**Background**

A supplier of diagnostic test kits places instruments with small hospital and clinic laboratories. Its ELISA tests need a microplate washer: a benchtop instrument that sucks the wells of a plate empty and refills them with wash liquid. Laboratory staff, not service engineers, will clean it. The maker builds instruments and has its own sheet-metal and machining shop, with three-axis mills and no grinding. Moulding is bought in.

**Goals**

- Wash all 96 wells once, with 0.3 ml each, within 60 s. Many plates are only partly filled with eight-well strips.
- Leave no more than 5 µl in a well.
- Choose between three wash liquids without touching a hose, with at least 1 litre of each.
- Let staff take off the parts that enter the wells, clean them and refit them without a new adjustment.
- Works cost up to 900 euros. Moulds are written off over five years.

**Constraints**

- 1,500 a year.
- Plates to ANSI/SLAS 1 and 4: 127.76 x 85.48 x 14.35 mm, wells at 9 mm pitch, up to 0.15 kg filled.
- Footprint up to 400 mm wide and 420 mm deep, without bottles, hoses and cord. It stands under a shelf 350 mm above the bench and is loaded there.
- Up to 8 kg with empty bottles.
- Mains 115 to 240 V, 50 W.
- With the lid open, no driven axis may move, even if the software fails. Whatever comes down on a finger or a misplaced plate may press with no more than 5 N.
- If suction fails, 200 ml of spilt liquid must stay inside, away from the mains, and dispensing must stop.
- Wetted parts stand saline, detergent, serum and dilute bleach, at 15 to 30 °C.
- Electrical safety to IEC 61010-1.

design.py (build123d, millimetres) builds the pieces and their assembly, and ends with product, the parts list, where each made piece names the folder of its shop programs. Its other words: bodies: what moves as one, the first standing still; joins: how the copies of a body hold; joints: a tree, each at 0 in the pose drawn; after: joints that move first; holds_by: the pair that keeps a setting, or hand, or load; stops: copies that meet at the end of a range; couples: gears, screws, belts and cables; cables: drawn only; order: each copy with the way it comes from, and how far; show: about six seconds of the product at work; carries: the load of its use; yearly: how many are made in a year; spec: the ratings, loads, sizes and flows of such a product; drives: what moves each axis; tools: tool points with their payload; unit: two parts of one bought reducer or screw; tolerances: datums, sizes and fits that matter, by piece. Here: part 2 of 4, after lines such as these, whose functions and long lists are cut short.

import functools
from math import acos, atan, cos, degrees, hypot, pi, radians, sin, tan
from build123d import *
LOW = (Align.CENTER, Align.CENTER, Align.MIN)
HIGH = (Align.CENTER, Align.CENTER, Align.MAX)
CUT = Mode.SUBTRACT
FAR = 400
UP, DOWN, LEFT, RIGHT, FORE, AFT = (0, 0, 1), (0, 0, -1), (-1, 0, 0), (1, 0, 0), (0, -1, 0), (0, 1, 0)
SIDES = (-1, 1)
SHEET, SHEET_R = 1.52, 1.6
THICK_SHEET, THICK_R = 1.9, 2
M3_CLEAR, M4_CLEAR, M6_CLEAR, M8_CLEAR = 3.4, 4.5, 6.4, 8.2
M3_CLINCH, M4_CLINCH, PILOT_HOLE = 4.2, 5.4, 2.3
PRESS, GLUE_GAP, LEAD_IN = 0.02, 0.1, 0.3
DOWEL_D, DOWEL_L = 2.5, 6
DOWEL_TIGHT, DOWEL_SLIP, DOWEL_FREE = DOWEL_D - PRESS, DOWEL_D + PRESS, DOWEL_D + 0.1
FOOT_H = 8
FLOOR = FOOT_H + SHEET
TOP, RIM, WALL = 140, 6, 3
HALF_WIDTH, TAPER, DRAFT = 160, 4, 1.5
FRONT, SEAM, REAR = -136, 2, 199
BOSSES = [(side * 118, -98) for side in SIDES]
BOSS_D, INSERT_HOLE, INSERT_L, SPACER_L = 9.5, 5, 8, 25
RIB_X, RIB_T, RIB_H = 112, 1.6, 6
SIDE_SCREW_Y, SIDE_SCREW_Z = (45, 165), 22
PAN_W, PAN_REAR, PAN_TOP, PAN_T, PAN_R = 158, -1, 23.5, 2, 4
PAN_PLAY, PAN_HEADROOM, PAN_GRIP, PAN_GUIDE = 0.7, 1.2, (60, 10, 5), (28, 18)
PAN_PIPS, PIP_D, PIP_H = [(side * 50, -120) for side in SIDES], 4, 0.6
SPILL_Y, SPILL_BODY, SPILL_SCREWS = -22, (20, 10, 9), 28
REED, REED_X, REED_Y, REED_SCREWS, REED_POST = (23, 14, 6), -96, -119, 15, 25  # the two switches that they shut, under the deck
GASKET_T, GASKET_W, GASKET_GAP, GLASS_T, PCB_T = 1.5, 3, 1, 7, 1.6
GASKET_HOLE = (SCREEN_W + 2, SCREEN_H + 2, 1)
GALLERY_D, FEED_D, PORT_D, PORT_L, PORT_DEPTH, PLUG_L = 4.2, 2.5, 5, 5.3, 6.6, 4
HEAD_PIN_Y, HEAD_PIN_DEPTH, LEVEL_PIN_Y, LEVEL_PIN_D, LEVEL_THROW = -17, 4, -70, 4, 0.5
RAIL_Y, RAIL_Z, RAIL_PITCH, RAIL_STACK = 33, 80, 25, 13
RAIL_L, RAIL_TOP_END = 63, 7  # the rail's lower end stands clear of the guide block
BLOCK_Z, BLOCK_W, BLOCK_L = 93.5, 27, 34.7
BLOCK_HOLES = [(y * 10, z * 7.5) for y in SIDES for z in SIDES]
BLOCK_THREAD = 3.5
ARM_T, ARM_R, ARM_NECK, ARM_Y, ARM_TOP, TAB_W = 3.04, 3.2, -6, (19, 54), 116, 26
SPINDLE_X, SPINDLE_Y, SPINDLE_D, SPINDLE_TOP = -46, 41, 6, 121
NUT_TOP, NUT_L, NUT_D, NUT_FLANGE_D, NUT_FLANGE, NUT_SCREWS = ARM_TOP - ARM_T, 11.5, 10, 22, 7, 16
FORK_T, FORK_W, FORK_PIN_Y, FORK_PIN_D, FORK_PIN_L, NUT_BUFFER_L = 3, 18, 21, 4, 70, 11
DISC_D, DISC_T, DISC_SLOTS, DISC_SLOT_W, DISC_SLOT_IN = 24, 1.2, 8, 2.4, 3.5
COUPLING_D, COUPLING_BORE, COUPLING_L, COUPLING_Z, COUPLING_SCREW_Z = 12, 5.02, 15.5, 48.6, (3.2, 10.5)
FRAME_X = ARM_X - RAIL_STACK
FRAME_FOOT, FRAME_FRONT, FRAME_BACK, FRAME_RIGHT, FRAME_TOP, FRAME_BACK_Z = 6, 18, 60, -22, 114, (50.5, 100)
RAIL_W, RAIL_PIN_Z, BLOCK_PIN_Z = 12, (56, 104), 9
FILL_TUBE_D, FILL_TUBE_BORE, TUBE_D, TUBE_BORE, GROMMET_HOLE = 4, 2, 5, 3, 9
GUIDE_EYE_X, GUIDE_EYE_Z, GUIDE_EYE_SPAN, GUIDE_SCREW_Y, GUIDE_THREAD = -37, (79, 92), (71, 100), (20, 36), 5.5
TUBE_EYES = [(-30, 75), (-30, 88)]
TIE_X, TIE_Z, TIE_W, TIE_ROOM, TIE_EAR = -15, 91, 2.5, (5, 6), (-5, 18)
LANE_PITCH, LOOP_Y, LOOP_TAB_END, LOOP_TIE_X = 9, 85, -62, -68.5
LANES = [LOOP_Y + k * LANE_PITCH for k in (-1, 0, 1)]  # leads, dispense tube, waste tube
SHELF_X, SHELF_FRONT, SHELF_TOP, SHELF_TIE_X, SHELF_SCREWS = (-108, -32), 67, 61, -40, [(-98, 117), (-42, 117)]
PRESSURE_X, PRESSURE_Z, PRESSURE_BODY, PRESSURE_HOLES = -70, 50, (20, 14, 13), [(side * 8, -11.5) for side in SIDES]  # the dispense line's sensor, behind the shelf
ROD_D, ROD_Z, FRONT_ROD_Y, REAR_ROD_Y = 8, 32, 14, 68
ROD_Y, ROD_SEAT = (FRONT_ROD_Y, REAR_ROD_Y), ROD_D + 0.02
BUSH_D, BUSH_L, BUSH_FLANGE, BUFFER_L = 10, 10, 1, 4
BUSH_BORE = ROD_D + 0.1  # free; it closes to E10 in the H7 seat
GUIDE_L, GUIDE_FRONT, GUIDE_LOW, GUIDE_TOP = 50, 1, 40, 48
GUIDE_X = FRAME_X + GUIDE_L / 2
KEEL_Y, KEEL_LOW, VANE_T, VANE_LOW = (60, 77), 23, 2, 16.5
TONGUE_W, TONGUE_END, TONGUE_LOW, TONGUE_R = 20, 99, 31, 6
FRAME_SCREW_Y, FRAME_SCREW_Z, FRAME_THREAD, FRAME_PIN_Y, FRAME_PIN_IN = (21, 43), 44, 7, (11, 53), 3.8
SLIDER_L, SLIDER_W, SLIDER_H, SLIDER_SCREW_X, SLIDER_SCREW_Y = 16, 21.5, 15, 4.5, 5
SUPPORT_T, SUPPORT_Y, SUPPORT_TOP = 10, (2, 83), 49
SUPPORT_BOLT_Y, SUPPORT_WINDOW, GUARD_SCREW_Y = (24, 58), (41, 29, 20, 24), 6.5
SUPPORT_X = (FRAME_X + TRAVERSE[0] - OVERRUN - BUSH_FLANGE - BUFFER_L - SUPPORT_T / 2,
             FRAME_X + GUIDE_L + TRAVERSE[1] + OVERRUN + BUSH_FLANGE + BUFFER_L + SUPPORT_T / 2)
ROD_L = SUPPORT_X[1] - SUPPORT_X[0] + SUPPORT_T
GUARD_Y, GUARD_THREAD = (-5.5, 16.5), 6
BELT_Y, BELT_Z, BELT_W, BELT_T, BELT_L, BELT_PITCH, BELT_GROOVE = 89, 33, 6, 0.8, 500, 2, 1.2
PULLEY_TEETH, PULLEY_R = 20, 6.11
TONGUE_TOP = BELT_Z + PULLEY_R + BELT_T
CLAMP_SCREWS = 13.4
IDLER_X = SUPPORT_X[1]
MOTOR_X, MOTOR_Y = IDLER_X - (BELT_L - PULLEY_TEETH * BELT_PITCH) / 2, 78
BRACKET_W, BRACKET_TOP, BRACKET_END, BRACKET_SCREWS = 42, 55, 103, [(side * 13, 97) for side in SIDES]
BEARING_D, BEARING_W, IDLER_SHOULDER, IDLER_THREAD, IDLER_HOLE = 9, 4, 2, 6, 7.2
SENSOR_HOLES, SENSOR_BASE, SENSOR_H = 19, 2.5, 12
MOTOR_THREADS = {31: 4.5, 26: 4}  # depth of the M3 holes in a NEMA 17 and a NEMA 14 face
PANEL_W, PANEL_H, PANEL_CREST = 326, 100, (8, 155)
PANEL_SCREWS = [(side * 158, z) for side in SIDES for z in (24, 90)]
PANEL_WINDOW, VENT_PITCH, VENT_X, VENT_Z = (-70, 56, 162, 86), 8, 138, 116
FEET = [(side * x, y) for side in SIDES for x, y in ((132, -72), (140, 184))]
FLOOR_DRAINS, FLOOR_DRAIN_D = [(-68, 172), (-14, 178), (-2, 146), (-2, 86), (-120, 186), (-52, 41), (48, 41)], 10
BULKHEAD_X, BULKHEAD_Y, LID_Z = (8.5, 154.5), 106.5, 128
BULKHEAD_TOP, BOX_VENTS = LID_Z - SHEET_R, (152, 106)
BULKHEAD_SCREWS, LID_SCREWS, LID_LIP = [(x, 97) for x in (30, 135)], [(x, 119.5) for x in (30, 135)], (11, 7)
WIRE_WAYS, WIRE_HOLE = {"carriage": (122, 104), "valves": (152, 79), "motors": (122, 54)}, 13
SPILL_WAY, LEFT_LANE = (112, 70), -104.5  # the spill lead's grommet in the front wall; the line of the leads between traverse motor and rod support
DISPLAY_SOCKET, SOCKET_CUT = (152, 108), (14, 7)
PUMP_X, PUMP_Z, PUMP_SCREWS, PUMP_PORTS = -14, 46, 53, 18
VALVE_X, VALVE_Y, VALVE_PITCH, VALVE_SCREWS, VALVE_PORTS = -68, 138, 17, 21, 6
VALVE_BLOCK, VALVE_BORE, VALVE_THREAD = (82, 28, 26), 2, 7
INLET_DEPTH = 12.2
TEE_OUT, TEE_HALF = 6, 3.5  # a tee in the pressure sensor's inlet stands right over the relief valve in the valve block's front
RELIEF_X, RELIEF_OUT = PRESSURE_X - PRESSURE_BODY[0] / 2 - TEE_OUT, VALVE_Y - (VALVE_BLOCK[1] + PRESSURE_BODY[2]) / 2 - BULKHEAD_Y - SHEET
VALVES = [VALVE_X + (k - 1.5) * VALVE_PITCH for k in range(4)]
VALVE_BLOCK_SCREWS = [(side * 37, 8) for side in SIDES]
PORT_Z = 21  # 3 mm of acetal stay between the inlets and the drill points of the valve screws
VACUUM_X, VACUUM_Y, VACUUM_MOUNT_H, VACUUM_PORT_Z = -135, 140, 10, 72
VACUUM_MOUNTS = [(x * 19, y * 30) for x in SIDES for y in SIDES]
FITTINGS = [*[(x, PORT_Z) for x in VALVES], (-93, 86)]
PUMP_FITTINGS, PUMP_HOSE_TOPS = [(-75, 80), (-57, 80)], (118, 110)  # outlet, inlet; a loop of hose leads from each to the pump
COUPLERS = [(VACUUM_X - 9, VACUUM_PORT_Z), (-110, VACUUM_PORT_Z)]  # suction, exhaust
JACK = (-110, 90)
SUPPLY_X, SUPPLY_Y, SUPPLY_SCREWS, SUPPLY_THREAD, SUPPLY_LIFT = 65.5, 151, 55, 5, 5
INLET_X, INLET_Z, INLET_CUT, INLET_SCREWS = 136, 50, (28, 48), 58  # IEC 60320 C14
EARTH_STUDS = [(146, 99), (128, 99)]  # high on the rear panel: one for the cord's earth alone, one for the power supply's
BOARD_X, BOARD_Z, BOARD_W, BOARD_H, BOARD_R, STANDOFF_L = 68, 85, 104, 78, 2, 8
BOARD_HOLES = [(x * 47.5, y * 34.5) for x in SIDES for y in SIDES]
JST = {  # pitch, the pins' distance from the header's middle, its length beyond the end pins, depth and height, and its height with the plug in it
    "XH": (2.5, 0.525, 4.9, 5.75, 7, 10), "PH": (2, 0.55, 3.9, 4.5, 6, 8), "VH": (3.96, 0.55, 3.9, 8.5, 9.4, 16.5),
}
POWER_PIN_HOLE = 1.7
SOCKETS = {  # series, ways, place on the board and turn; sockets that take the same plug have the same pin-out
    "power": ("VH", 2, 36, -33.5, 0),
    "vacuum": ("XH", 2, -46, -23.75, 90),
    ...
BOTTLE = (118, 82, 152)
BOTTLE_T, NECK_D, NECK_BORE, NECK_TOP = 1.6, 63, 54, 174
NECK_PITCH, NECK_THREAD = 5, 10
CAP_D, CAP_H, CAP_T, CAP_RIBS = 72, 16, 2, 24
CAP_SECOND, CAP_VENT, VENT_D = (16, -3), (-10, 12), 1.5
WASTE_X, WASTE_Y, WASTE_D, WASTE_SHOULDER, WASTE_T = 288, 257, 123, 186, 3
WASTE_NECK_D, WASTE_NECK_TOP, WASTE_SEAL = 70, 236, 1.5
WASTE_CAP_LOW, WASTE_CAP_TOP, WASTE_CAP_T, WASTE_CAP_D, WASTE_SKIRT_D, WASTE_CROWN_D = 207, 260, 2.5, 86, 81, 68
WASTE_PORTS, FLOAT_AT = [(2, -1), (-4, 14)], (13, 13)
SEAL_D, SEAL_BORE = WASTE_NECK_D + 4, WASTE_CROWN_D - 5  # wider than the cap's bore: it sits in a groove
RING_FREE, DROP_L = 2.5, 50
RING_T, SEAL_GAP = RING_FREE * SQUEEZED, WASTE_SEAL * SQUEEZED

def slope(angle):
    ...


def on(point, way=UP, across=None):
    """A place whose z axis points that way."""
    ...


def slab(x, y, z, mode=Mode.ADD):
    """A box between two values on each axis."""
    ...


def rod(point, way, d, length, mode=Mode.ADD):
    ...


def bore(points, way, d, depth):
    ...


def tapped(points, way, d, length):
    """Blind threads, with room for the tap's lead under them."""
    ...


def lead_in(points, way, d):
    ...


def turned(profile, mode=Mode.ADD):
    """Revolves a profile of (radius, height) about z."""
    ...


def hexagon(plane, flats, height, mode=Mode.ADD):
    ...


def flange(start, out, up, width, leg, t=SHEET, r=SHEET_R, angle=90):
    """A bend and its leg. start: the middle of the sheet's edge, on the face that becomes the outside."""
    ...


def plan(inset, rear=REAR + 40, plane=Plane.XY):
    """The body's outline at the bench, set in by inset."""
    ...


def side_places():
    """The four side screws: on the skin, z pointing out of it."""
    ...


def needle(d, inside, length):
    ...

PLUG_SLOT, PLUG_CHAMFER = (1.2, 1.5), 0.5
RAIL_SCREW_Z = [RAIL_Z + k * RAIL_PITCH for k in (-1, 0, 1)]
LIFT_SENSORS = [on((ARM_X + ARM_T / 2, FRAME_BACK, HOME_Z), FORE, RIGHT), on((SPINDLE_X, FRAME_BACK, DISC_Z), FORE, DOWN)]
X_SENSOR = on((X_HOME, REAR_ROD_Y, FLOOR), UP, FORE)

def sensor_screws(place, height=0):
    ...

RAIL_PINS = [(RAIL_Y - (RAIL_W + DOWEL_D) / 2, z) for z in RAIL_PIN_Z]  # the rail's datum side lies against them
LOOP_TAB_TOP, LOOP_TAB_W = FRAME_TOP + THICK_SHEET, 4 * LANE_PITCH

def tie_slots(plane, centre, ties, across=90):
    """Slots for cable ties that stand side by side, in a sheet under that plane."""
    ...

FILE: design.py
def make_lift_frame():
    """A web for the rail, a back for the sensors, a stop on top, and an arm that holds the moving end of the tube and cable loop."""
    outside, back, top = FRAME_X - THICK_SHEET, FRAME_BACK - THICK_R, FRAME_TOP - THICK_R
    (low, high), tail = FRAME_BACK_Z, LOOP_Y + LOOP_TAB_W / 2
    with BuildPart() as frame:
        with BuildSketch(Plane.YZ.offset(outside)) as web:
            Polygon((FRAME_FOOT, GUIDE_LOW), (back, GUIDE_LOW), (back, high), (back - 1.5, high), (back - 1.5, high + 4), (tail, high + 4), (tail, top),
                    (FRAME_FRONT, top), (FRAME_FRONT, GUIDE_TOP), (FRAME_FOOT, GUIDE_TOP), align=None)
            fillet(web.vertices().group_by(Axis.X)[0] + web.vertices().group_by(Axis.Y)[0].sort_by(Axis.X)[-1:], 2)
            for d, places in ((M4_CLEAR, [(RAIL_Y, z) for z in RAIL_SCREW_Z]), (M3_CLEAR, [(y, FRAME_SCREW_Z) for y in FRAME_SCREW_Y]), (DOWEL_TIGHT, RAIL_PINS),
                              (DOWEL_FREE, [(FRAME_PIN_Y[0], FRAME_SCREW_Z)]), (DOWEL_SLIP, [(FRAME_PIN_Y[1], FRAME_SCREW_Z)])):
                with Locations(places):
                    Circle(d / 2, mode=CUT)
        extrude(amount=THICK_SHEET)
        flange((outside, back, (low + high) / 2), AFT, RIGHT, high - low, FRAME_RIGHT - FRAME_X - THICK_R, THICK_SHEET, THICK_R)
        flange((outside, RAIL_Y + 2, top), UP, RIGHT, 26, RAIL_STACK - 1.2 - THICK_R, THICK_SHEET, THICK_R)
        flange((outside, LOOP_Y, top), UP, RIGHT, LOOP_TAB_W, LOOP_TAB_END - FRAME_X - THICK_R, THICK_SHEET, THICK_R)
        tie_slots(Plane.XY.offset(LOOP_TAB_TOP), (LOOP_TIE_X, LOOP_Y), len(LANES))
        bore([screw.position for place in LIFT_SENSORS for screw in sensor_screws(place)], AFT, M3_CLEAR, THICK_SHEET)
        with BuildSketch(Plane.XZ.offset(-FRAME_BACK)):  # an ear that the leads are tied to
            with Locations((TIE_EAR[0], TIE_Z)):
                RectangleRounded(22, TIE_EAR[1], 2, align=(Align.MAX, Align.CENTER))
        extrude(amount=-THICK_SHEET)
        tie_slots(Plane.XZ.offset(-FRAME_BACK), (TIE_X, TIE_Z), 1, 0)
        bore([(x, FRAME_BACK, z) for x, z in TUBE_EYES], AFT, GROMMET_HOLE, THICK_SHEET)
    return frame.part


GUIDE_RIGHT = FRAME_X + GUIDE_L


def make_tube_guide():
    """Holds the head's two tubes just behind the bay's window, clear of its side and its sill."""
    (low, high), root, (front, rear) = GUIDE_EYE_SPAN, SHEET + SHEET_R, (GUIDE_SCREW_Y[0] - 4, GUIDE_SCREW_Y[1] + 5)
    with BuildPart() as guide:
        with BuildSketch(Plane.YZ.offset(GUIDE_RIGHT)) as side:
            Polygon((front, GUIDE_LOW), (rear, GUIDE_LOW), (rear, GUIDE_TOP + 4), (front - 4, high), (root, high), (root, low), (root + 5, low),
                    (front + 2.5, GUIDE_TOP + 8), (front + 2.5, GUIDE_TOP), (front, GUIDE_TOP - 1), align=None)
            fillet(side.vertices().group_by(Axis.Y)[0], 2)
            with Locations([(y, FRAME_SCREW_Z) for y in GUIDE_SCREW_Y]):
                Circle(M3_CLEAR / 2, mode=CUT)
        extrude(amount=SHEET)
        flange((GUIDE_RIGHT + SHEET, root, (low + high) / 2), FORE, LEFT, high - low, GUIDE_RIGHT - SHEET_R - GUIDE_EYE_X + 8)
        bore([(GUIDE_EYE_X, 0, z) for z in GUIDE_EYE_Z], AFT, GROMMET_HOLE, SHEET)
    return guide.part


def make_lift_fork():
    """Keeps the lift nut from turning, on a pin beside the lead screw. Origin: on the screw's axis."""
    pin, tail = FORK_PIN_Y - SPINDLE_Y, NUT_SCREWS / 2 + 5
    with BuildPart() as fork:
        with BuildSketch():
            with Locations((0, (pin - 7 + tail) / 2)):
                SlotOverall(tail - pin + 7, FORK_W, rotation=90)
            Circle(NUT_D / 2 + 0.15, mode=CUT)
            SlotCenterToCenter(NUT_SCREWS, M3_CLEAR, rotation=90, mode=CUT)
            with Locations((0, pin)):
                SlotCenterToCenter(2, FORK_PIN_D + 0.4, rotation=90, mode=CUT)
        extrude(amount=FORK_T)
    return fork.part


LIFT_MOTOR_SCREWS = [(SPINDLE_X + x * 13, SPINDLE_Y + y * 13) for x in SIDES for y in SIDES]  # NEMA 14 face
SLIDER_SCREWS = [(GUIDE_X + side * SLIDER_SCREW_X, SLIDER_SCREW_Y) for side in SIDES]
BELT_SCREWS = [(GUIDE_X, BELT_Y + side * CLAMP_SCREWS / 2) for side in SIDES]
BELT_GROOVES = [GUIDE_X + (k - 4) * BELT_PITCH for k in range(9)]
COUNTERBORE, MOTOR_SEAT, BELT_SLOT = (6, 3.2), 22.05, BELT_W + 0.4


def guide_plan():
    left, right, half = FRAME_X, GUIDE_RIGHT, TONGUE_W / 2
    with BuildSketch() as outline:
        Polygon((left, GUIDE_FRONT), (right, GUIDE_FRONT), (right, KEEL_Y[1]), (GUIDE_X + half, KEEL_Y[1]), (GUIDE_X + half, TONGUE_END),
                (GUIDE_X - half, TONGUE_END), (GUIDE_X - half, KEEL_Y[1]), (left, KEEL_Y[1]), align=None)
        fillet(outline.vertices().filter_by(lambda v: v.Y == KEEL_Y[1] and left < v.X < right), TONGUE_R)
    return outline.sketch


def make_guide_block():
    along = (-FAR, FAR)
    with BuildPart() as block:
        extrude(Pos(0, 0, VANE_LOW) * guide_plan(), GUIDE_TOP - VANE_LOW)
        slab(along, (0, KEEL_Y[0]), (0, GUIDE_LOW), CUT)
        slab(along, (0, REAR_ROD_Y - VANE_T / 2), (0, KEEL_LOW), CUT)
        slab(along, (REAR_ROD_Y + VANE_T / 2, FAR), (0, KEEL_LOW), CUT)
        slab(along, (KEEL_Y[1], FAR), (0, TONGUE_LOW), CUT)
        slab(along, (KEEL_Y[1], FAR), (TONGUE_TOP, TOP), CUT)
        slab(along, (BELT_Y - BELT_SLOT / 2, BELT_Y + BELT_SLOT / 2), (TONGUE_TOP - BELT_T, TOP), CUT)
        with BuildSketch(Plane.XY.offset(TONGUE_TOP)):  # grooves for the belt's teeth
            with Locations([(x, BELT_Y) for x in BELT_GROOVES]):
                SlotCenterToCenter(BELT_W, BELT_GROOVE, rotation=90)
        extrude(amount=-2 * BELT_T, mode=CUT)
        rod((FRAME_X, REAR_ROD_Y, ROD_Z), RIGHT, BUSH_D, GUIDE_L, CUT)
        bore([(SPINDLE_X, SPINDLE_Y, GUIDE_TOP)], DOWN, MOTOR_SEAT, 10)
        lead_in([(SPINDLE_X, SPINDLE_Y, GUIDE_LOW)], UP, MOTOR_SEAT)
        for side in SIDES:
            lead_in([(GUIDE_X + side * GUIDE_L / 2, REAR_ROD_Y, ROD_Z)], (-side, 0, 0), BUSH_D)
        bore([(x, y, GUIDE_TOP) for x, y in LIFT_MOTOR_SCREWS], DOWN, M3_CLEAR, 10)
        bore([(x, y, GUIDE_TOP) for x, y in LIFT_MOTOR_SCREWS], DOWN, *COUNTERBORE)
        bore([(x, y, GUIDE_TOP) for x, y in SLIDER_SCREWS + BELT_SCREWS], DOWN, 3, GUIDE_TOP - TONGUE_LOW)
        tapped([(FRAME_X, y, FRAME_SCREW_Z) for y in FRAME_SCREW_Y], RIGHT, 3, FRAME_THREAD)
        tapped([(GUIDE_RIGHT, y, FRAME_SCREW_Z) for y in GUIDE_SCREW_Y], LEFT, 3, GUIDE_THREAD)
        for seats, way, d, depth in (([(FRAME_X, y, FRAME_SCREW_Z) for y in FRAME_PIN_Y], RIGHT, DOWEL_TIGHT, FRAME_PIN_IN + 1),
                                     ([(SPINDLE_X, FORK_PIN_Y, GUIDE_TOP)], DOWN, FORK_PIN_D - PRESS, GUIDE_TOP - GUIDE_LOW)):
            bore(seats, way, d, depth)
            lead_in(seats, way, d)
    return block.part


SLIDER_SLOT = (9.4, ROD_D + 0.1)


def make_slider():
    """Rides the front rod in an oblong hole, so that the rods needn't be quite parallel. Origin: on the rod."""
    top = GUIDE_LOW - ROD_Z
    with BuildPart() as slider:
        front = GUIDE_FRONT - FRONT_ROD_Y
        slab((-SLIDER_L / 2, SLIDER_L / 2), (front, front + SLIDER_W), (top - SLIDER_H, top))
        with BuildSketch(Plane.YZ):
            SlotOverall(*SLIDER_SLOT)
        extrude(amount=SLIDER_L, both=True, mode=CUT)
        chamfer([edge for end in slider.faces().filter_by(Axis.X) for edge in end.inner_wires()[0].edges()], LEAD_IN)
        bore([(x - GUIDE_X, y - FRONT_ROD_Y, top) for x, y in SLIDER_SCREWS], DOWN, M3_CLEAR, SLIDER_H)
    return slider.part


def make_belt_clamp():
    with BuildPart() as clamp:
        with BuildSketch():
            RectangleRounded(TONGUE_W - 2, CLAMP_SCREWS + 8, 2)
            with GridLocations(0, CLAMP_SCREWS, 1, 2):
                Circle(M3_CLEAR / 2, mode=CUT)
        extrude(amount=SHEET)
    return clamp.part


def make_rod_support():
    with BuildPart() as support:
        slab((-SUPPORT_T / 2, SUPPORT_T / 2), SUPPORT_Y, (FLOOR, SUPPORT_TOP))
        with BuildSketch(Plane.YZ):
            with Locations(SUPPORT_WINDOW[:2]):
                RectangleRounded(*SUPPORT_WINDOW[2:], 6)
            with Locations([(y, ROD_Z) for y in ROD_Y]):
                Circle(ROD_SEAT / 2)
        extrude(amount=SUPPORT_T, both=True, mode=CUT)
        bore([(0, y, SUPPORT_TOP) for y in SUPPORT_BOLT_Y], DOWN, M4_CLEAR, SUPPORT_TOP)
        bore([(0, y, SUPPORT_TOP) for y in ROD_Y], DOWN, 4, SUPPORT_TOP - ROD_Z)
        tapped([(0, GUARD_SCREW_Y, SUPPORT_TOP)], DOWN, 3, GUARD_THREAD)
        tapped([(0, SUPPORT_Y[1], BELT_Z)], FORE, 4, IDLER_HOLE)
        for side in SIDES:
            lead_in([(side * SUPPORT_T / 2, y, ROD_Z) for y in ROD_Y], (-side, 0, 0), ROD_SEAT)
    return support.part


def make_splash_guard():
    with BuildPart() as guard:
        with BuildSketch():
            with Locations((sum(SUPPORT_X) / 2, sum(GUARD_Y) / 2)):
                RectangleRounded(ROD_L, GUARD_Y[1] - GUARD_Y[0], 2)
            with Locations([(x, GUARD_SCREW_Y) for x in SUPPORT_X]):
                SlotOverall(M3_CLEAR + 1, M3_CLEAR, mode=CUT)
        extrude(amount=SHEET)
    return guard.part


X_MOTOR_SCREWS = [(x * 15.5, BELT_Z + z * 15.5) for x in SIDES for z in SIDES]  # NEMA 17 face


def make_motor_bracket():
    root = MOTOR_Y + SHEET + SHEET_R
    with BuildPart() as bracket:
        with BuildSketch(Plane.XY.offset(FLOOR)) as foot:
            with Locations((0, (root + BRACKET_END) / 2)):
                Rectangle(BRACKET_W, BRACKET_END - root)
            fillet(foot.vertices().group_by(Axis.Y)[-1], 2)
            with Locations(BRACKET_SCREWS):  # slots to tension the belt
                SlotCenterToCenter(4, M4_CLEAR, mode=CUT)
        extrude(amount=SHEET)
        flange((0, root, FLOOR), FORE, UP, BRACKET_W, BRACKET_TOP - FLOOR - SHEET - SHEET_R)
        bore([(0, MOTOR_Y, BELT_Z)], AFT, 22.3, SHEET)
        bore([(x, MOTOR_Y, z) for x, z in X_MOTOR_SCREWS], AFT, M3_CLEAR, SHEET)
    return bracket.part


IDLER_W, IDLER_FLANGE_D, IDLER_TREAD = 2 * BEARING_W + 1, 15, (0.8, 7.5)
IDLER_BORE, IDLER_LIP = BEARING_D - PRESS / 2, 7.8


def make_idler_wheel():
    """Origin: the outer face; both bearings go in from there, so that lip and clip keep the wheel on."""
    rim, seat, lip, (near, far) = IDLER_FLANGE_D / 2, IDLER_BORE / 2, IDLER_LIP / 2, IDLER_TREAD
    with BuildPart() as wheel:
        turned([(seat + LEAD_IN, 0), (rim, 0), (rim, near), (PULLEY_R, near), (PULLEY_R, far), (rim, far), (rim, IDLER_W), (lip, IDLER_W),
                (lip, 2 * BEARING_W), (seat, 2 * BEARING_W), (seat, LEAD_IN)])
    return wheel.part


CLIP_GROOVE, IDLER_D, IDLER_COLLAR, THREAD_RELIEF = (3.2, 0.7), 3.99, 5.6, (3, 1.5)
IDLER_SEAT = IDLER_SHOULDER + 2 * BEARING_W
IDLER_END = IDLER_SEAT + 4.5


def make_idler_shaft():
    """Origin: the collar's face on the rod support. It is screwed in with thread lock, by a slot in its end."""
    seat, collar, root, relief = IDLER_D / 2, IDLER_COLLAR / 2, THREAD_RELIEF[0] / 2, -THREAD_RELIEF[1]
    clip, groove = CLIP_GROOVE[0] / 2, IDLER_SEAT + CLIP_GROOVE[1]
    with BuildPart() as shaft:
        turned([(0, -IDLER_THREAD), (root, -IDLER_THREAD), (2, 0.5 - IDLER_THREAD), (2, relief), (root, relief), (root, 0), (collar, 0),
                (collar, IDLER_SHOULDER), (seat, IDLER_SHOULDER), (seat, IDLER_SEAT), (clip, IDLER_SEAT), (clip, groove), (seat, groove),
                (seat, IDLER_END - LEAD_IN), (seat - LEAD_IN, IDLER_END), (0, IDLER_END)])
        with Locations((0, 0, IDLER_END)):
            Box(6, *PLUG_SLOT, align=HIGH, mode=CUT)
    return shaft.part


def make_slotted_coupling():
    """Joins the lift motor to its lead screw; a light barrier counts the slots of its disc."""
    hub, seat, disc = COUPLING_D / 2, COUPLING_BORE / 2, COUPLING_L - DISC_T
    with BuildPart() as coupling:
        turned([(seat + LEAD_IN, 0), (hub - LEAD_IN, 0), (hub, LEAD_IN), (hub, disc), (DISC_D / 2, disc), (DISC_D / 2, COUPLING_L),
                (seat + LEAD_IN, COUPLING_L), (seat, COUPLING_L - LEAD_IN), (seat, LEAD_IN)])
        with BuildSketch(Plane.XY.offset(COUPLING_L)):
            with PolarLocations(DISC_D / 2, DISC_SLOTS, 180 / DISC_SLOTS):
                SlotCenterToCenter(2 * DISC_SLOT_IN, DISC_SLOT_W)
        extrude(amount=-DISC_T, mode=CUT)
        bore([(0, 0, z) for z in COUPLING_SCREW_Z], RIGHT, 3, hub)
    return coupling.part


# ---------------------------------------------------------------- Chassis and rear compartment

FLOOR_INSET = WALL + (FLOOR + SHEET_R) * slope(DRAFT) + (SHEET + SHEET_R) / cos(radians(DRAFT))
PANEL_Y = REAR - SHEET
BOARD = Plane(origin=(BOARD_X, REAR - STANDOFF_L, BOARD_Z), x_dir=RIGHT, z_dir=FORE)
M4_FLOOR_NUTS = [(x, y) for x in SUPPORT_X for y in SUPPORT_BOLT_Y] + [(MOTOR_X + x, y) for x, y in BRACKET_SCREWS]
SUPPLY_HOLES = [(SUPPLY_X + side * SUPPLY_SCREWS / 2, SUPPLY_Y) for side in SIDES]
INLET_HOLES = [(INLET_X, INLET_Z + side * INLET_SCREWS / 2) for side in SIDES]
PUMP_HOLES = [(PUMP_X, PUMP_Z + side * PUMP_SCREWS / 2) for side in SIDES]
SPILL = on((PAN_W / 2 + PAN_PLAY + SPILL_BODY[1] / 2, SPILL_Y, FLOOR), UP, FORE)
SPILL_HOLES = [(SPILL.position.X, SPILL_Y + side * SPILL_SCREWS / 2) for side in SIDES]
REED_HOLES = [(x + side * REED_SCREWS / 2, REED_Y) for x in (REED_X, -REED_X) for side in SIDES]
PRESSURE = on((PRESSURE_X, BULKHEAD_Y + SHEET, PRESSURE_Z), AFT, LEFT)
M3_FLOOR_NUTS = [*BULKHEAD_SCREWS, *SHELF_SCREWS, *[(VALVE_X + x, VALVE_Y + y) for x, y in VALVE_BLOCK_SCREWS],
                 *[(VACUUM_X + x, VACUUM_Y + y) for x, y in VACUUM_MOUNTS], *[(p.position.X, p.position.Y) for p in sensor_screws(X_SENSOR)], *SPILL_HOLES]


def make_chassis():
    root = PANEL_Y - SHEET_R
    with BuildPart() as chassis:
        extrude(plan(FLOOR_INSET, root, Plane.XY.offset(FOOT_H)), SHEET)
        for side in SIDES:
            middle = sum(SIDE_SCREW_Y) / 2
            x = side * (HALF_WIDTH - FLOOR_INSET / cos(radians(TAPER)) + middle * slope(TAPER))
            flange((x, middle, FOOT_H), (side * cos(radians(TAPER)), -sin(radians(TAPER)), 0), UP, 150, 20, angle=90 + DRAFT)
        flange((0, root, FOOT_H), AFT, UP, PANEL_W, PANEL_H - FLOOR - SHEET_R)
        slab(PANEL_CREST, (PANEL_Y, REAR), (PANEL_H, LID_Z))
        with Locations(side_places()):
            Cylinder(M4_CLINCH / 2, 12, mode=CUT)
        with BuildSketch(Plane.XY.offset(FOOT_H)):
            for d, places in ((M3_CLINCH, M3_FLOOR_NUTS + FEET + REED_HOLES), (M4_CLINCH, M4_FLOOR_NUTS), (M3_CLEAR + 0.4, SUPPLY_HOLES), (M4_CLEAR + 1, BOSSES),
                              (FLOOR_DRAIN_D, FLOOR_DRAINS), (PIP_D + 1, PAN_PIPS)):
                with Locations(places):
                    Circle(d / 2)
            for place, rows in (((132, 50), 9), ((SUPPLY_X, SUPPLY_Y), 9)):  # air inlets: one for the motors, one under the power supply
                with Locations(place), GridLocations(0, VENT_PITCH, 1, rows):
                    SlotOverall(30, 3)
        extrude(amount=SHEET, mode=CUT)
        with BuildSketch(Plane.XZ.offset(-REAR)):
            standoffs = [(BOARD_X + x, BOARD_Z + z) for x, z in BOARD_HOLES]
            for d, places in ((M3_CLINCH, PANEL_SCREWS + INLET_HOLES + PUMP_HOLES + standoffs), (4, EARTH_STUDS), (M6_CLEAR, FITTINGS + PUMP_FITTINGS),
                              (M8_CLEAR, [JACK, *COUPLERS])):
                with Locations(places):
                    Circle(d / 2)
            with Locations((INLET_X, INLET_Z)):
                RectangleRounded(*INLET_CUT, 1)
            with Locations((PUMP_X, PUMP_Z)):
                RectangleRounded(43.5, 43.5, 3)
            with Locations((VENT_X, VENT_Z)), GridLocations(VENT_PITCH, 0, 4, 1):
                SlotOverall(16, 3, rotation=90)
        extrude(amount=SHEET, mode=CUT)
    return chassis.part


def pan_plan(inset, z):
    front = FRONT + PAN_TOP * slope(DRAFT)
    with BuildSketch(Plane.XY.offset(z)) as outline:
        with Locations((0, (front + PAN_REAR) / 2)):
            RectangleRounded(PAN_W - 2 * inset, PAN_REAR - front - 2 * inset, PAN_R + PAN_T - inset)
    return outline.sketch


def make_drip_pan():
    """Holds 230 ml: eight passes over a plate without suction. It slides in until its apron meets the floor's edge and its pips drop into their holes."""
    width, reach, depth = PAN_GRIP
    with BuildPart() as hollow:
        extrude(pan_plan(PAN_T, PAN_TOP), FLOOR + PAN_T - PAN_TOP, taper=DRAFT)
        fillet(hollow.edges().group_by(Axis.Z)[0], 1)
    with BuildPart() as grip:  # a finger hooks under its rim
        for inset, top, mode in ((0, PAN_TOP, Mode.ADD), (PAN_T - 0.1, PAN_TOP - PAN_T, CUT)):
            with BuildSketch(Plane.XY.offset(top)):
                with Locations((0, FRONT)):
                    RectangleRounded(width - 2 * inset, 2 * (reach - inset), PAN_R - inset)
            extrude(amount=-depth, taper=-DRAFT if inset else DRAFT, mode=mode)
    with BuildPart() as pan:
        extrude(pan_plan(0, PAN_TOP), FLOOR - PAN_TOP, taper=DRAFT)
        fillet(pan.edges().group_by(Axis.Z)[0], PAN_T + 1)
        add(grip.part)
        with BuildSketch(Plane.XY.offset(FLOOR + 1)):
            with Locations((0, FRONT + FLOOR_INSET - 0.4)):
                Rectangle(PAN_W - 4 * PAN_R, RIB_T, align=(Align.CENTER, Align.MAX))
        extrude(amount=RIM - FLOOR - 1, taper=DRAFT)
        with Locations([(x, y, FLOOR) for x, y in PAN_PIPS]):
            Cone(PIP_D / 2 - 2 * PIP_H, PIP_D / 2, PIP_H, align=HIGH)
        add(hollow.part, mode=CUT)
    return pan.part


BEND = SHEET + SHEET_R
BULKHEAD_END = PANEL_Y - 0.3

def make_bulkhead():
    """Front and sides of the box that parts the electrics from the wash bay and from every tube; only leads pass, through grommets."""
    (left, right), low = BULKHEAD_X, FLOOR + BEND
    middle, foot = (left + right) / 2, right - left - 24
    with BuildPart() as bulkhead:
        with BuildSketch(Plane.XZ.offset(-BULKHEAD_Y)):
            with Locations((middle, FLOOR)):
                Rectangle(right - left - 2 * BEND, BULKHEAD_TOP - FLOOR, align=LOW[1:])
                Rectangle(foot, BEND, align=LOW[1:], mode=CUT)
                with GridLocations(foot + SHEET, 0, 2, 1):  # reliefs beside the foot
                    Rectangle(SHEET, BEND + 1, align=LOW[1:], mode=CUT)
            with Locations(LID_SCREWS):
                Circle(M3_CLINCH / 2, mode=CUT)
            with Locations(SPILL_WAY):
                Circle(WIRE_HOLE / 2, mode=CUT)
        extrude(amount=-SHEET)
        flange((middle, BULKHEAD_Y + SHEET, low), DOWN, FORE, foot, 12)
        for x, out in ((left + BEND, LEFT), (right - BEND, RIGHT)):
            flange((x, BULKHEAD_Y, (FLOOR + BULKHEAD_TOP) / 2), out, AFT, BULKHEAD_TOP - FLOOR, BULKHEAD_END - BULKHEAD_Y - BEND)
        chamfer(bulkhead.edges().group_by(Axis.Y)[-1].group_by(Axis.Z)[0], 2)
        with BuildSketch(Plane.YZ.offset(left)):
            with Locations(*WIRE_WAYS.values()):
                Circle(WIRE_HOLE / 2)
            with Locations(DISPLAY_SOCKET):
                Rectangle(*SOCKET_CUT)
        extrude(amount=SHEET, mode=CUT)
        with BuildSketch(Plane.YZ.offset(right)):  # heat and the buzzer's sound leave on the dry side
            with Locations(BOX_VENTS), GridLocations(VENT_PITCH, 0, 8, 1):
                SlotOverall(28, 3, rotation=90)
        extrude(amount=-SHEET, mode=CUT)
        bore([(x, y, FLOOR) for x, y in BULKHEAD_SCREWS], UP, M3_CLEAR + 0.4, SHEET)
    return bulkhead.part


def make_electrics_lid():
    """Screwed to the bulkhead, it lies on the rear panel; its lips hang over the two walls that face the wet side."""
    left, front, top = BULKHEAD_X[0] - 0.5 + SHEET_R, BULKHEAD_Y + SHEET_R, LID_Z + SHEET
    with BuildPart() as lid:
        slab((left, BULKHEAD_X[1]), (front, REAR - 0.3), (LID_Z, top))
        flange(((left + 2 + BULKHEAD_X[1]) / 2, front, top), FORE, DOWN, BULKHEAD_X[1] - left - 2, LID_LIP[0])
        flange((left, (front + 2 + BULKHEAD_END) / 2, top), LEFT, DOWN, BULKHEAD_END - front - 2, LID_LIP[1])
        bore([(x, BULKHEAD_Y, z) for x, z in LID_SCREWS], FORE, M3_CLEAR + 0.4, SHEET)
    return lid.part


def make_loop_shelf():
    """Bridges the belt, holds the fixed end of the tube and cable loop, and carries its lower run and the pressure sensor."""
    (left, right), low, high = SHELF_X, FLOOR + BEND, SHELF_TOP - BEND
    middle = (left + right) / 2
    with BuildPart() as shelf:
        slab(SHELF_X, (BULKHEAD_Y, BULKHEAD_Y + SHEET), (low, high))
        flange((middle, BULKHEAD_Y, low), DOWN, AFT, right - left, 12)
        flange((middle, BULKHEAD_Y + SHEET, high), UP, FORE, right - left, BULKHEAD_Y - SHEET_R - SHELF_FRONT)
        tie_slots(Plane.XY.offset(SHELF_TOP), (SHELF_TIE_X, LOOP_Y), len(LANES))
        bore([(x, y, FLOOR) for x, y in SHELF_SCREWS], UP, M3_CLEAR + 0.4, SHEET)
        bore([(PRESSURE * Pos(x, y)).position for x, y in PRESSURE_HOLES], FORE, M3_CLINCH, SHEET)
    return shelf.part


def make_valve_block():
    """Four inlets rise to their valves; behind the valves one gallery leads to the pump. The relief valve opens into it from the front."""
    length, width, height = VALVE_BLOCK
    level, stations = PORT_Z - FLOOR, [x - VALVE_X for x in VALVES]
    with BuildPart() as block:
        Box(length, width, height, align=LOW)
        rod((-length / 2, -VALVE_PORTS / 2, level), RIGHT, GALLERY_D, length, CUT)
        for side in SIDES:
            rod((side * length / 2, -VALVE_PORTS / 2, level), (-side, 0, 0), PORT_D, PORT_L, CUT)
        for d, depth in ((GALLERY_D, INLET_DEPTH), (PORT_D, PORT_L)):
            bore([(x, width / 2, level) for x in stations], FORE, d, depth)
        for d, depth in ((PORT_D, PORT_L), (GALLERY_D, PORT_DEPTH), (FEED_D, (width - VALVE_PORTS) / 2)):
            bore([(RELIEF_X - VALVE_X, -width / 2, level)], AFT, d, depth)
        bore([(x, side * VALVE_PORTS / 2, height) for x in stations for side in SIDES], DOWN, VALVE_BORE, height - level)
        tapped([(x, side * VALVE_SCREWS / 2, height) for x in stations for side in SIDES], DOWN, 3, VALVE_THREAD)
        bore([(x, y, height) for x, y in VALVE_BLOCK_SCREWS], DOWN, M3_CLEAR, height)
    return block.part


def make_main_board():
    series, ways, x, y, _ = SOCKETS["power"]
    pitch, off = JST[series][:2]
    with BuildPart() as board:
        with BuildSketch():
            RectangleRounded(BOARD_W, BOARD_H, BOARD_R)
            with Locations(BOARD_HOLES):
                Circle(1.6, mode=CUT)
            with Locations((x, y + off)), GridLocations(pitch, 0, ways, 1):
                Circle(POWER_PIN_HOLE / 2, mode=CUT)
        extrude(amount=PCB_T)
    return board.part


def make_display_gasket():
    with BuildPart() as gasket:
        with BuildSketch():
            offset(RectangleRounded(*GASKET_HOLE), GASKET_W)
            RectangleRounded(*GASKET_HOLE, mode=CUT)
        extrude(amount=GASKET_T)
    return gasket.part


# ---------------------------------------------------------------- Bought bottles and caps


def supply_body(inset, neck):
    """A flat-sided bottle, crowned a little toward its parting plane y = 0."""
    length, width, height = BOTTLE
    half, deep = length / 2 - inset, width / 2 - inset
    with BuildPart() as body:
        with BuildSketch(Plane.XY.offset(inset)) as base:
            with BuildLine():
                for side in SIDES:
                    ThreePointArc((side * (half - 2), -deep), (side * half, 0), (side * (half - 2), deep))
                    Line((2 - half, side * deep), (half - 2, side * deep))
            make_face()
            fillet(base.vertices(), 13 - inset)
        extrude(amount=height + 10)
        with BuildSketch(Plane.YZ):
            with BuildLine():
                ThreePointArc((-width / 2 - 1, height - 2 - inset), (0, height - inset), (width / 2 + 1, height - 2 - inset))
                Polyline((width / 2 + 1, height - 2 - inset), (width / 2 + 1, 0), (-width / 2 - 1, 0), (-width / 2 - 1, height - 2 - inset))
            make_face()
        extrude(amount=length, both=True, mode=Mode.INTERSECT)
        fillet(body.edges().filter_by(lambda e: abs(e.center().Z - height / 2) > height / 3), 9 - inset)
        rod((0, 0, height - 10), UP, neck, NECK_TOP - height + 10)
        fillet(body.edges().filter_by(lambda e: abs(e.center().Z - height + inset) < 3
                                      and abs(Vector(e.center().X, e.center().Y).length - neck / 2) < 0.1), 2 + inset)
    return body.part


def make_supply_bottle():
    with BuildPart() as bottle:
        add(supply_body(0, NECK_D))
        add(supply_body(BOTTLE_T, NECK_BORE), mode=CUT)
    return bottle.part


def waste_body(inset):
    side, neck = WASTE_D / 2 - inset, WASTE_NECK_D / 2 - inset
    with BuildPart() as body:
        with BuildSketch(Plane.XZ) as half:
            Polygon((0, inset), (side, inset), (side, WASTE_SHOULDER + 4 - 0.6 * inset), (neck, WASTE_CAP_LOW - 4 - 0.6 * inset), (neck, WASTE_NECK_TOP),
                    (0, WASTE_NECK_TOP), align=None)
            corners = half.vertices().filter_by(lambda v: v.X > 0).sort_by(Axis.Y)
            for corner, radius in zip(corners, (10 - inset, 18 - inset, 4 + inset)):
                fillet(half.vertices().sort_by_distance(corner)[0], radius)
        revolve()
    return body.part


def make_waste_bottle():
    with BuildPart() as bottle:
        add(waste_body(0))
        add(waste_body(WASTE_T), mode=CUT)
    return bottle.part


def supply_cap(ports):
    """Origin: the inner face of the crown, which seats on the neck."""
    low, rim, wall, neck = CAP_T - CAP_H, CAP_D / 2, CAP_D / 2 - 1.4, NECK_D / 2
    with BuildPart() as cap:
        turned([(0, 0), (neck, 0), (neck, low + 1), (neck + 1, low), (rim, low), (rim - 0.05, low + 2), (wall, low + 2.6), (wall - 0.2, -1),
                (wall - 2.8, CAP_T), (0, CAP_T)])
        with BuildSketch(Plane.XY.offset(low + 1)):
            with PolarLocations(wall, CAP_RIBS):
                Rectangle(2.4, 2.4)
        extrude(amount=CAP_H - 4.5, taper=1)
        bore([(x, y, 0) for x, y in ports], UP, M6_CLEAR, CAP_T)
        bore([(*CAP_VENT, 0)], UP, VENT_D, CAP_T)  # vent
    return cap.part


def make_supply_cap():
    return supply_cap([(0, 0)])


def make_twin_cap():
    return supply_cap([(0, 0), CAP_SECOND])


WASTE_CAP_SEAT = WASTE_NECK_TOP + SEAL_GAP
WASTE_CROWN = WASTE_CAP_TOP - WASTE_CAP_SEAT


def make_waste_cap():
    """Origin: the step that presses the seal on the neck; under it, a groove keeps the seal in the cap."""
    low, neck, crown, t = WASTE_CAP_LOW - WASTE_CAP_SEAT, WASTE_NECK_D / 2, WASTE_CROWN_D / 2, WASTE_CAP_T
    skirt, groove, thread_end = WASTE_SKIRT_D / 2, SEAL_D / 2 + 0.2, -SEAL_GAP - NECK_THREAD - 2
    with BuildPart() as cap:
        turned([(0, WASTE_CROWN - t), (crown - t - 2.4, WASTE_CROWN - t), (crown - t - 1.4, WASTE_CROWN - t - 1), (crown - t, 0), (groove, 0),
                (groove, -WASTE_SEAL), (neck, -WASTE_SEAL), (neck, thread_end), (groove, thread_end - 2), (groove, low),
                (WASTE_CAP_D / 2 - 1, low), (WASTE_CAP_D / 2 - 1.1, low + 2), (skirt, low + 3), (skirt - 0.6, 0.8), (skirt - 3, t), (crown, t + 0.6),
                (crown - 1.4, WASTE_CROWN - 2), (crown - 3.4, WASTE_CROWN), (0, WASTE_CROWN)])
        with BuildSketch(Plane.XY.offset(low + 1)):
            with PolarLocations(skirt - 0.1, CAP_RIBS):
                Rectangle(2.9, 2.6)
        extrude(amount=-low - 2, taper=1)
        bore([(x, y, WASTE_CROWN) for x, y in WASTE_PORTS], DOWN, M6_CLEAR, WASTE_CAP_T)
        bore([(*FLOAT_AT, WASTE_CROWN)], DOWN, M8_CLEAR, WASTE_CAP_T)
    return cap.part


def make_waste_seal():
    return ring(SEAL_D, SEAL_BORE, WASTE_SEAL)


# ---------------------------------------------------------------- Bought parts


def ring(outside, inside, height):
    return needle(outside, inside, height)


def screw(d, length, head=None, key=0):
    """head: its profile above the bearing face."""
    with BuildPart() as part:
        turned([(0, -length), (0.38 * d, -length), (d / 2, 0.12 * d - length), (d / 2, 0), *(head or []), (0, head[-1][1] if head else 0)])
        hexagon(Plane.XY.offset(head[-1][1] if head else 0), key, -0.33 * d, CUT)
    return part.part


@functools.cache
def cap_screw(d, length):
    r, key = {3: (2.75, 2.5), 4: (3.5, 3)}[d]
    return screw(d, length, [(r, 0), (r, 0.9 * d), (0.9 * r, d)], key)


@functools.cache
def button_screw(d, length):
    r, key = 0.95 * d, {3: 2, 4: 2.5}[d]
    return screw(d, length, [(r, 0), (r, 0.08 * d), (0.91 * r, 0.22 * d), (0.7 * r, 0.42 * d), (0.45 * r, 0.55 * d)], key)


def set_screw(d, length):
    return screw(d, length, key=d / 2)


def make_tapping_screw():
    with BuildPart() as part:
        turned([(0, -9.5), (0.3, -9.5), (1.45, -7.2), (1.45, 0), (2.75, 0), (2.75, 1.4), (1.8, 2.4), (0, 2.4)])
        with Locations((0, 0, 2.4)), PolarLocations(0, 2, angular_range=180):
            Box(3, 0.7, 1.3, align=HIGH, mode=CUT)
    return part.part


def make_hinge_screw():
    with BuildPart() as part:
        turned([(0, -10), (1, -10), (1.5, -9), (1.5, 0), (3.25, 0), (3.25, 0.6), (2.6, 0.8), (2.4, 1.9), (1.5, 2.3), (0, 2.3)])
        hexagon(Plane.XY.offset(2.3), 2.4, -1.2, CUT)
    return part.part


def make_levelling_pin():
    """Origin: under its slotted head, on the arm; the nose stands off the axis along x."""
    with BuildPart() as pin:
        Cylinder(3, 2.5, align=LOW)
        Cylinder(LEVEL_PIN_D / 2, ARM_T - 0.1, align=HIGH)
        with Locations((LEVEL_THROW, 0, -DOWEL_L)):
            add(dowel(DOWEL_D, DOWEL_L))
        with Locations((0, 0, 2.5)):
            Box(7, *PLUG_SLOT, align=HIGH, mode=CUT)
    return pin.part


def make_lock_nut():
    with BuildPart() as part:
        hexagon(Plane.XY, 5.5, 2.4)
        rod((0, 0, 2.4), UP, 5.2, 1.6)
        rod((0, 0, 0), UP, 3, 4, CUT)
    return part.part


def nut(d, flats, height):
    with BuildPart() as part:
        hexagon(Plane.XY, flats, height)
        rod((0, 0, 0), UP, d, height, CUT)
    return part.part


def revolved(profile):
    with BuildPart() as part:
        turned(profile)
    return part.part


def dowel(d, length):
    return revolved([(0, 0), (0.4 * d, 0), (d / 2, 0.1 * d), (d / 2, length - 0.1 * d), (0.4 * d, length), (0, length)])


def insert(d, length):
    return revolved([(d / 2, 0), (d / 2, -length), (d / 2 + 0.5, -length), (d / 2 + 0.5, 0)])


def clinch_nut(d):
    shank, body = {3: (M3_CLINCH, 6.3), 4: (M4_CLINCH, 7.9)}[d]
    return revolved([(d / 2, -0.9), (shank / 2, -0.9), (shank / 2, 0), (body / 2, 0), (body / 2, d / 2), (d / 2, d / 2)])


def make_spacer():
    with BuildPart() as spacer:
        hexagon(Plane.XY, 7, SPACER_L)
        rod((0, 0, SPACER_L), UP, 4, 6)
        rod((0, 0, 0), UP, 4, 10, CUT)
    return spacer.part


def make_e_clip():
    with BuildPart() as clip:
        add(ring(7, CLIP_GROOVE[0], 0.6))
        slab((0, 4), (-1.35, 1.35), (0, 0.6), CUT)
    return clip.part


def make_foot():
    return revolved([(1.6, 0), (1.6, -4), (3.5, -4), (3.5, -FOOT_H), (8.5, -FOOT_H), (10, 0)])


def stepper(size, length, holes=0, pilot=22):
    """A stepper's stator: origin in its face, shaft along z."""
    for_rotor = 5.1
    with BuildPart() as motor:
        for z, height, corner in ((0, 8, 3), (-8, length - 16, 5), (8 - length, 8, 3)):
            with BuildSketch(Plane.XY.offset(z)) as section:
                Rectangle(size, size)
                chamfer(section.vertices(), corner)
            extrude(amount=-height)
        if holes:
            Cylinder(pilot / 2, 2, align=LOW)
            bore([(x * holes / 2, y * holes / 2, 0) for x in SIDES for y in SIDES], DOWN, 3, MOTOR_THREADS[holes])
        rod((0, 0, 3 - length), UP, for_rotor, length, CUT)
    return motor.part


def motor_shaft(inside, out):
    with BuildPart() as shaft:
        rod((0, 0, -inside), UP, 5, inside + out)
        slab((2, 3), (-3, 3), (4, out), CUT)
    return shaft.part


def make_pulley():
    """Origin: the middle of the teeth."""
    with BuildPart() as pulley:
        Cylinder(PULLEY_R, 7.2)
        with PolarLocations(PULLEY_R - 0.2, PULLEY_TEETH, 9):
            Cylinder(0.55, 7.2, mode=CUT)
        rod((0, 0, -5), UP, 16, 1.4)
        rod((0, 0, 3.6), UP, 16, 7.4)
        rod((0, 0, -5), UP, 5, 16, CUT)
        rod((0, 0, 7.5), RIGHT, 3, 8, CUT)
    return pulley.part


def make_belt():
    # Its teeth aren't drawn
    with BuildPart() as belt:
        with BuildSketch():
            SlotCenterToCenter(IDLER_X - MOTOR_X, 2 * (PULLEY_R + BELT_T))
            SlotCenterToCenter(IDLER_X - MOTOR_X, 2 * PULLEY_R, mode=CUT)
        extrude(amount=BELT_W / 2, both=True)
    return belt.part


def make_bush():
    inside, outside = BUSH_BORE / 2, BUSH_D / 2 + 0.03
    return revolved([(inside, BUSH_FLANGE - BUSH_L), (outside, BUSH_FLANGE - BUSH_L), (outside, 0), (7.5, 0), (7.5, BUSH_FLANGE), (inside, BUSH_FLANGE)])


def rail_section(play):
    with BuildSketch(Plane.XZ) as section:
        with Locations((0, 4)):
            Rectangle(RAIL_W + 2 * play, 8 + 2 * play)
        with Locations([(side * 6.3, 5.6) for side in SIDES]):
            Circle(1.3 - play, mode=CUT)
    return section.sketch


def make_rail():
    """Size 12 rail, tapped from below; it runs along y. Origin: under its middle hole."""
    with BuildPart() as rail:
        extrude(Pos(0, RAIL_PITCH + RAIL_TOP_END) * rail_section(0), RAIL_L)
        bore([(0, k * RAIL_PITCH, 0) for k in (-1, 0, 1)], UP, 4, 6.5)
    return rail.part


def make_rail_block():
    with BuildPart() as block:
        slab((-BLOCK_W / 2, BLOCK_W / 2), (-BLOCK_L / 2, BLOCK_L / 2), (3, RAIL_STACK))
        extrude(rail_section(0.03), BLOCK_L, both=True, mode=CUT)
        tapped([(x, y, RAIL_STACK) for x, y in BLOCK_HOLES], DOWN, 3, BLOCK_THREAD)
    return block.part


def make_lead_screw():
    """Origin: its shoulder on the coupling. The rolled thread isn't drawn."""
    length = SPINDLE_TOP - COUPLING_Z - COUPLING_L
    with BuildPart() as spindle:
        turned([(0, -8), (2.5, -8), (2.5, 0), (SPINDLE_D / 2, 0), (SPINDLE_D / 2, length - 1), (SPINDLE_D / 2 - 1, length), (0, length)])
        slab((2, 3), (-3, 3), (-8, -1), CUT)
    return spindle.part


def make_lift_nut():
    with BuildPart() as part:
        turned([(3.03, 0), (3.03, -NUT_L), (NUT_D / 2, -NUT_L), (NUT_D / 2, -NUT_FLANGE), (NUT_FLANGE_D / 2, -NUT_FLANGE), (NUT_FLANGE_D / 2, 0)])
        bore([(0, side * NUT_SCREWS / 2, 0) for side in SIDES], DOWN, 3, NUT_FLANGE)
    return part.part


def make_light_barrier():
    with BuildPart() as sensor:
        Box(25, 7, SENSOR_BASE, align=LOW)
        Box(13, 7, SENSOR_H, align=LOW)
        slab((-2.5, 2.5), (-4, 4), (4, SENSOR_H), CUT)
        slab((-4, 4), (3.5, 7.5), (0, 4))
        bore([(side * SENSOR_HOLES / 2, 0, 0) for side in SIDES], UP, M3_CLEAR, SENSOR_BASE)
    return sensor.part


def make_cover_switch():
    """A flat reed sensor; origin under its two holes, with the reed in front of them and the leads behind."""
    length, width, height = REED
    with BuildPart() as switch:
        slab((-length / 2, length / 2), (3.5 - width, 3.5), (0, height))
        bore([(side * REED_SCREWS / 2, 0, 0) for side in SIDES], UP, 3.2, height)
    return switch.part


def make_spill_sensor():
    """It feels liquid through the pan's wall, with its face toward -y."""
    with BuildPart() as sensor:
        Box(*SPILL_BODY, align=LOW)
        with BuildSketch():
            RectangleRounded(SPILL_SCREWS + 8, SPILL_BODY[1] - 2, 2)
            with GridLocations(SPILL_SCREWS, 0, 2, 1):
                Circle(M3_CLEAR / 2, mode=CUT)
        extrude(amount=SENSOR_BASE)
    return sensor.part


PRESSURE_MOUTHS = [on((side * PRESSURE_BODY[0] / 2, 0, PRESSURE_BODY[2] / 2), (side, 0, 0), AFT) for side in SIDES]  # outlet, inlet


def make_pressure_sensor():
    """The liquid flows through it along x; origin on its seat."""
    with BuildPart() as sensor:
        Box(*PRESSURE_BODY, align=LOW)
        with BuildSketch():
            with Locations((0, PRESSURE_HOLES[0][1])):
                RectangleRounded(PRESSURE_BODY[0] + 4, 10, 2)
            with Locations(PRESSURE_HOLES):
                Circle(M3_CLEAR / 2, mode=CUT)
        extrude(amount=SENSOR_BASE)
        with Locations(PRESSURE_MOUTHS):
            Cylinder(PORT_D / 2, PORT_L, align=HIGH, mode=CUT)
            Cylinder(1, PRESSURE_BODY[0], align=HIGH, mode=CUT)
    return sensor.part


def barb_on(plane, length=7, tube=TUBE_BORE):
    """Adds a barb for a tube of that bore."""
    neck, ridge, tip = tube / 2 + 0.1, 0.7 * tube, tube / 2 - 0.1
    with BuildSketch(Plane(origin=plane.origin, x_dir=plane.x_dir, z_dir=-plane.y_dir)) as half:
        Polygon((0, 0), (neck, 0), (neck, length - 3.5), (ridge, length - 3.5), (tip, length), (0, length), align=None)
    revolve(half.sketch, Axis(plane.origin, plane.z_dir))


BARB_L, BARB_GRIP = 10, 3.5


def make_barb(tube=TUBE_BORE):
    with BuildPart() as barb:
        hexagon(Plane.XY, 7, 3)
        Cylinder(PORT_D / 2, 4, align=HIGH)
        barb_on(Plane.XY.offset(3), tube=tube)
        rod((0, 0, -4), UP, round(2 * tube / 3, 1), 4 + BARB_L, CUT)
    return barb.part


def make_sensor_tee():
    """Screws into the pressure sensor's inlet; its barbs point both ways along x, to the pump and to the relief valve."""
    with BuildPart() as tee:
        Cylinder(PORT_D / 2, 4, align=HIGH)
        slab((-TEE_HALF, TEE_HALF), (-TEE_HALF, TEE_HALF), (0, TEE_OUT + TEE_HALF))
        for side in SIDES:
            barb_on(Plane(origin=(side * TEE_HALF, 0, TEE_OUT), z_dir=(side, 0, 0)))
        rod((-TEE_HALF - 8, 0, TEE_OUT), RIGHT, 2, 2 * TEE_HALF + 16, CUT)
        rod((0, 0, -4), UP, 1.8, 4 + TEE_OUT, CUT)
    return tee.part


def make_relief_valve():
    """Screws into the valve block; its inlet barb points along x. Seat and spring aren't drawn."""
    with BuildPart() as valve:
        Cylinder(PORT_D / 2, 4, align=HIGH)
        slab((-TEE_HALF, TEE_HALF), (-TEE_HALF, TEE_HALF), (0, RELIEF_OUT + TEE_HALF))
        barb_on(Plane(origin=(TEE_HALF, 0, RELIEF_OUT), z_dir=RIGHT))
        rod((0, 0, RELIEF_OUT), RIGHT, 2, TEE_HALF + 8, CUT)
    return valve.part


FITTING_IN, FITTING_OUT, ELBOW_OUT, ELBOW_UP = 16, 11, 8, 12


def fitting(elbow):
    """A panel fitting with an M6 thread and a barb at each end; an elbow's outer barb points along y."""
    with BuildPart() as part:
        hexagon(Plane.XY, 8, 4)
        Cylinder(3, FITTING_IN - 7, align=HIGH)
        barb_on(Plane(origin=(0, 0, 7 - FITTING_IN), z_dir=DOWN))
        if elbow:
            slab((-3, 3), (-3, ELBOW_UP - 7), (4, ELBOW_OUT + 3))
            barb_on(Plane(origin=(0, ELBOW_UP - 7, ELBOW_OUT), z_dir=AFT))
            rod((0, -1, ELBOW_OUT), AFT, 2, ELBOW_UP + 1, CUT)
        else:
            barb_on(Plane.XY.offset(4))
        rod((0, 0, -FITTING_IN), UP, 2.1, FITTING_IN + (ELBOW_OUT if elbow else FITTING_OUT), CUT)
    return part.part


COUPLER_OUT = 5


def make_coupler():
    """A panel coupler with an M8 thread: a barb inside, an M5 port outside."""
    with BuildPart() as part:
        hexagon(Plane.XY, 11, COUPLER_OUT)
        Cylinder(4, FITTING_IN - 7, align=HIGH)
        barb_on(Plane(origin=(0, 0, 7 - FITTING_IN), z_dir=DOWN))
        rod((0, 0, COUPLER_OUT), DOWN, PORT_D, 6, CUT)
        rod((0, 0, -FITTING_IN), UP, 2.1, FITTING_IN, CUT)
    return part.part


def make_tube_clamp(d=TUBE_D, tube=TUBE_BORE):
    # A spring clip behind a barb's ridge; its bore takes in the wall of the tube that it squeezes
    with BuildPart() as clamp:
        add(ring(d + 2, tube + 0.2, 3))
        slab((d / 2 + 0.2, d / 2 + 2.5), (-1.5, 1.5), (0, 3))
        slab((-d, 0), (0.2 - tube / 2, tube / 2 - 0.2), (0, 3), CUT)
    return clamp.part


def make_dip_tube():
    """A silicone tube with a strainer; origin at its upper end."""
    length = NECK_TOP + CAP_T + RING_T - FITTING_IN + 7 - 6
    return revolved([(1.9, 0), (1.9, -8), (1.5, -8), (1.5, -length), (5, -length), (5, 14 - length), (3, 16 - length), (3, 0)])


def make_drop_tube():
    """Leads the waste down past the vacuum port, and ends above the float."""
    return revolved([(1.9, 0), (1.9, -8), (1.5, -8), (1.5, -DROP_L), (3, -DROP_L), (3, 0)])


def make_float_switch():
    """Origin: its shoulder under the cap."""
    return revolved([(0, 12), (3, 12), (3, 9), (4, 9), (4, 0), (6.5, 0), (6.5, -3), (3.5, -3), (3.5, -62), (9, -62), (9, -78), (3.5, -78), (3.5, -82),
                     (5.5, -82), (5.5, -84), (0, -84)])


def make_valve():
    with BuildPart() as valve:
        Box(16, 28, 8, align=LOW)
        with BuildSketch(Plane.XY.offset(8)):
            RectangleRounded(16, 14, 2)
        extrude(amount=32)
        bore([(0, side * VALVE_SCREWS / 2, 0) for side in SIDES], UP, M3_CLEAR, 8)
        bore([(0, side * VALVE_PORTS / 2, 0) for side in SIDES], UP, VALVE_BORE, 4)
    return valve.part


PUMP_HEAD, PUMP_PORT_UP, TUBE_LEVEL = 20, 31, RING_T + ELBOW_OUT
PUMP_COVER_T, PUMP_COVER_SCREWS, PUMP_COVER_THREAD, PUMP_CHAMBER = 2.5, [(side * 16.5, 17.5) for side in SIDES], 6.5, 35


def pump_head_plan(z):
    with BuildSketch(Plane.XY.offset(z)) as head:
        Rectangle(42, 44)
        fillet(head.vertices().group_by(Axis.Y)[0], 20)
        fillet(head.vertices().group_by(Axis.Y)[-1], 4)
    return head.sketch


def make_pump_body():
    """Stepper, flange, roller track and pump tube; origin on the flange's seat, head along z, ports along y."""
    with BuildPart() as pump:
        add(stepper(42.3, 42))
        with BuildSketch():
            RectangleRounded(44, PUMP_SCREWS + 8, 4)
            with GridLocations(0, PUMP_SCREWS, 1, 2):
                Circle(M3_CLEAR / 2, mode=CUT)
        extrude(amount=2.5)
        extrude(pump_head_plan(2.5), PUMP_HEAD - 2.5)
        rod((0, 0, 3), UP, PUMP_CHAMBER, PUMP_HEAD, CUT)
        tapped([(x, y, PUMP_HEAD) for x, y in PUMP_COVER_SCREWS], DOWN, 3, PUMP_COVER_THREAD)
        with Locations((0, 0, TUBE_LEVEL)):
            Torus(16.5, 2.4)
        for side in SIDES:
            barb_on(Plane(origin=(side * PUMP_PORTS / 2, 22, TUBE_LEVEL), z_dir=AFT), PUMP_PORT_UP - 22)
        rod((0, 0, -1), UP, 5.1, 10, CUT)
    return pump.part


def make_pump_cover():
    """Shuts the roller chamber, which its spigot enters; it takes a key to open. Origin: as the pump's."""
    with BuildPart() as cover:
        extrude(pump_head_plan(PUMP_HEAD), PUMP_COVER_T)
        with Locations((0, 0, PUMP_HEAD - 1.5)):
            add(ring(PUMP_CHAMBER - 0.3, PUMP_CHAMBER - 4, 1.5))
        bore([(x, y, PUMP_HEAD) for x, y in PUMP_COVER_SCREWS], UP, M3_CLEAR, PUMP_COVER_T)
    return cover.part
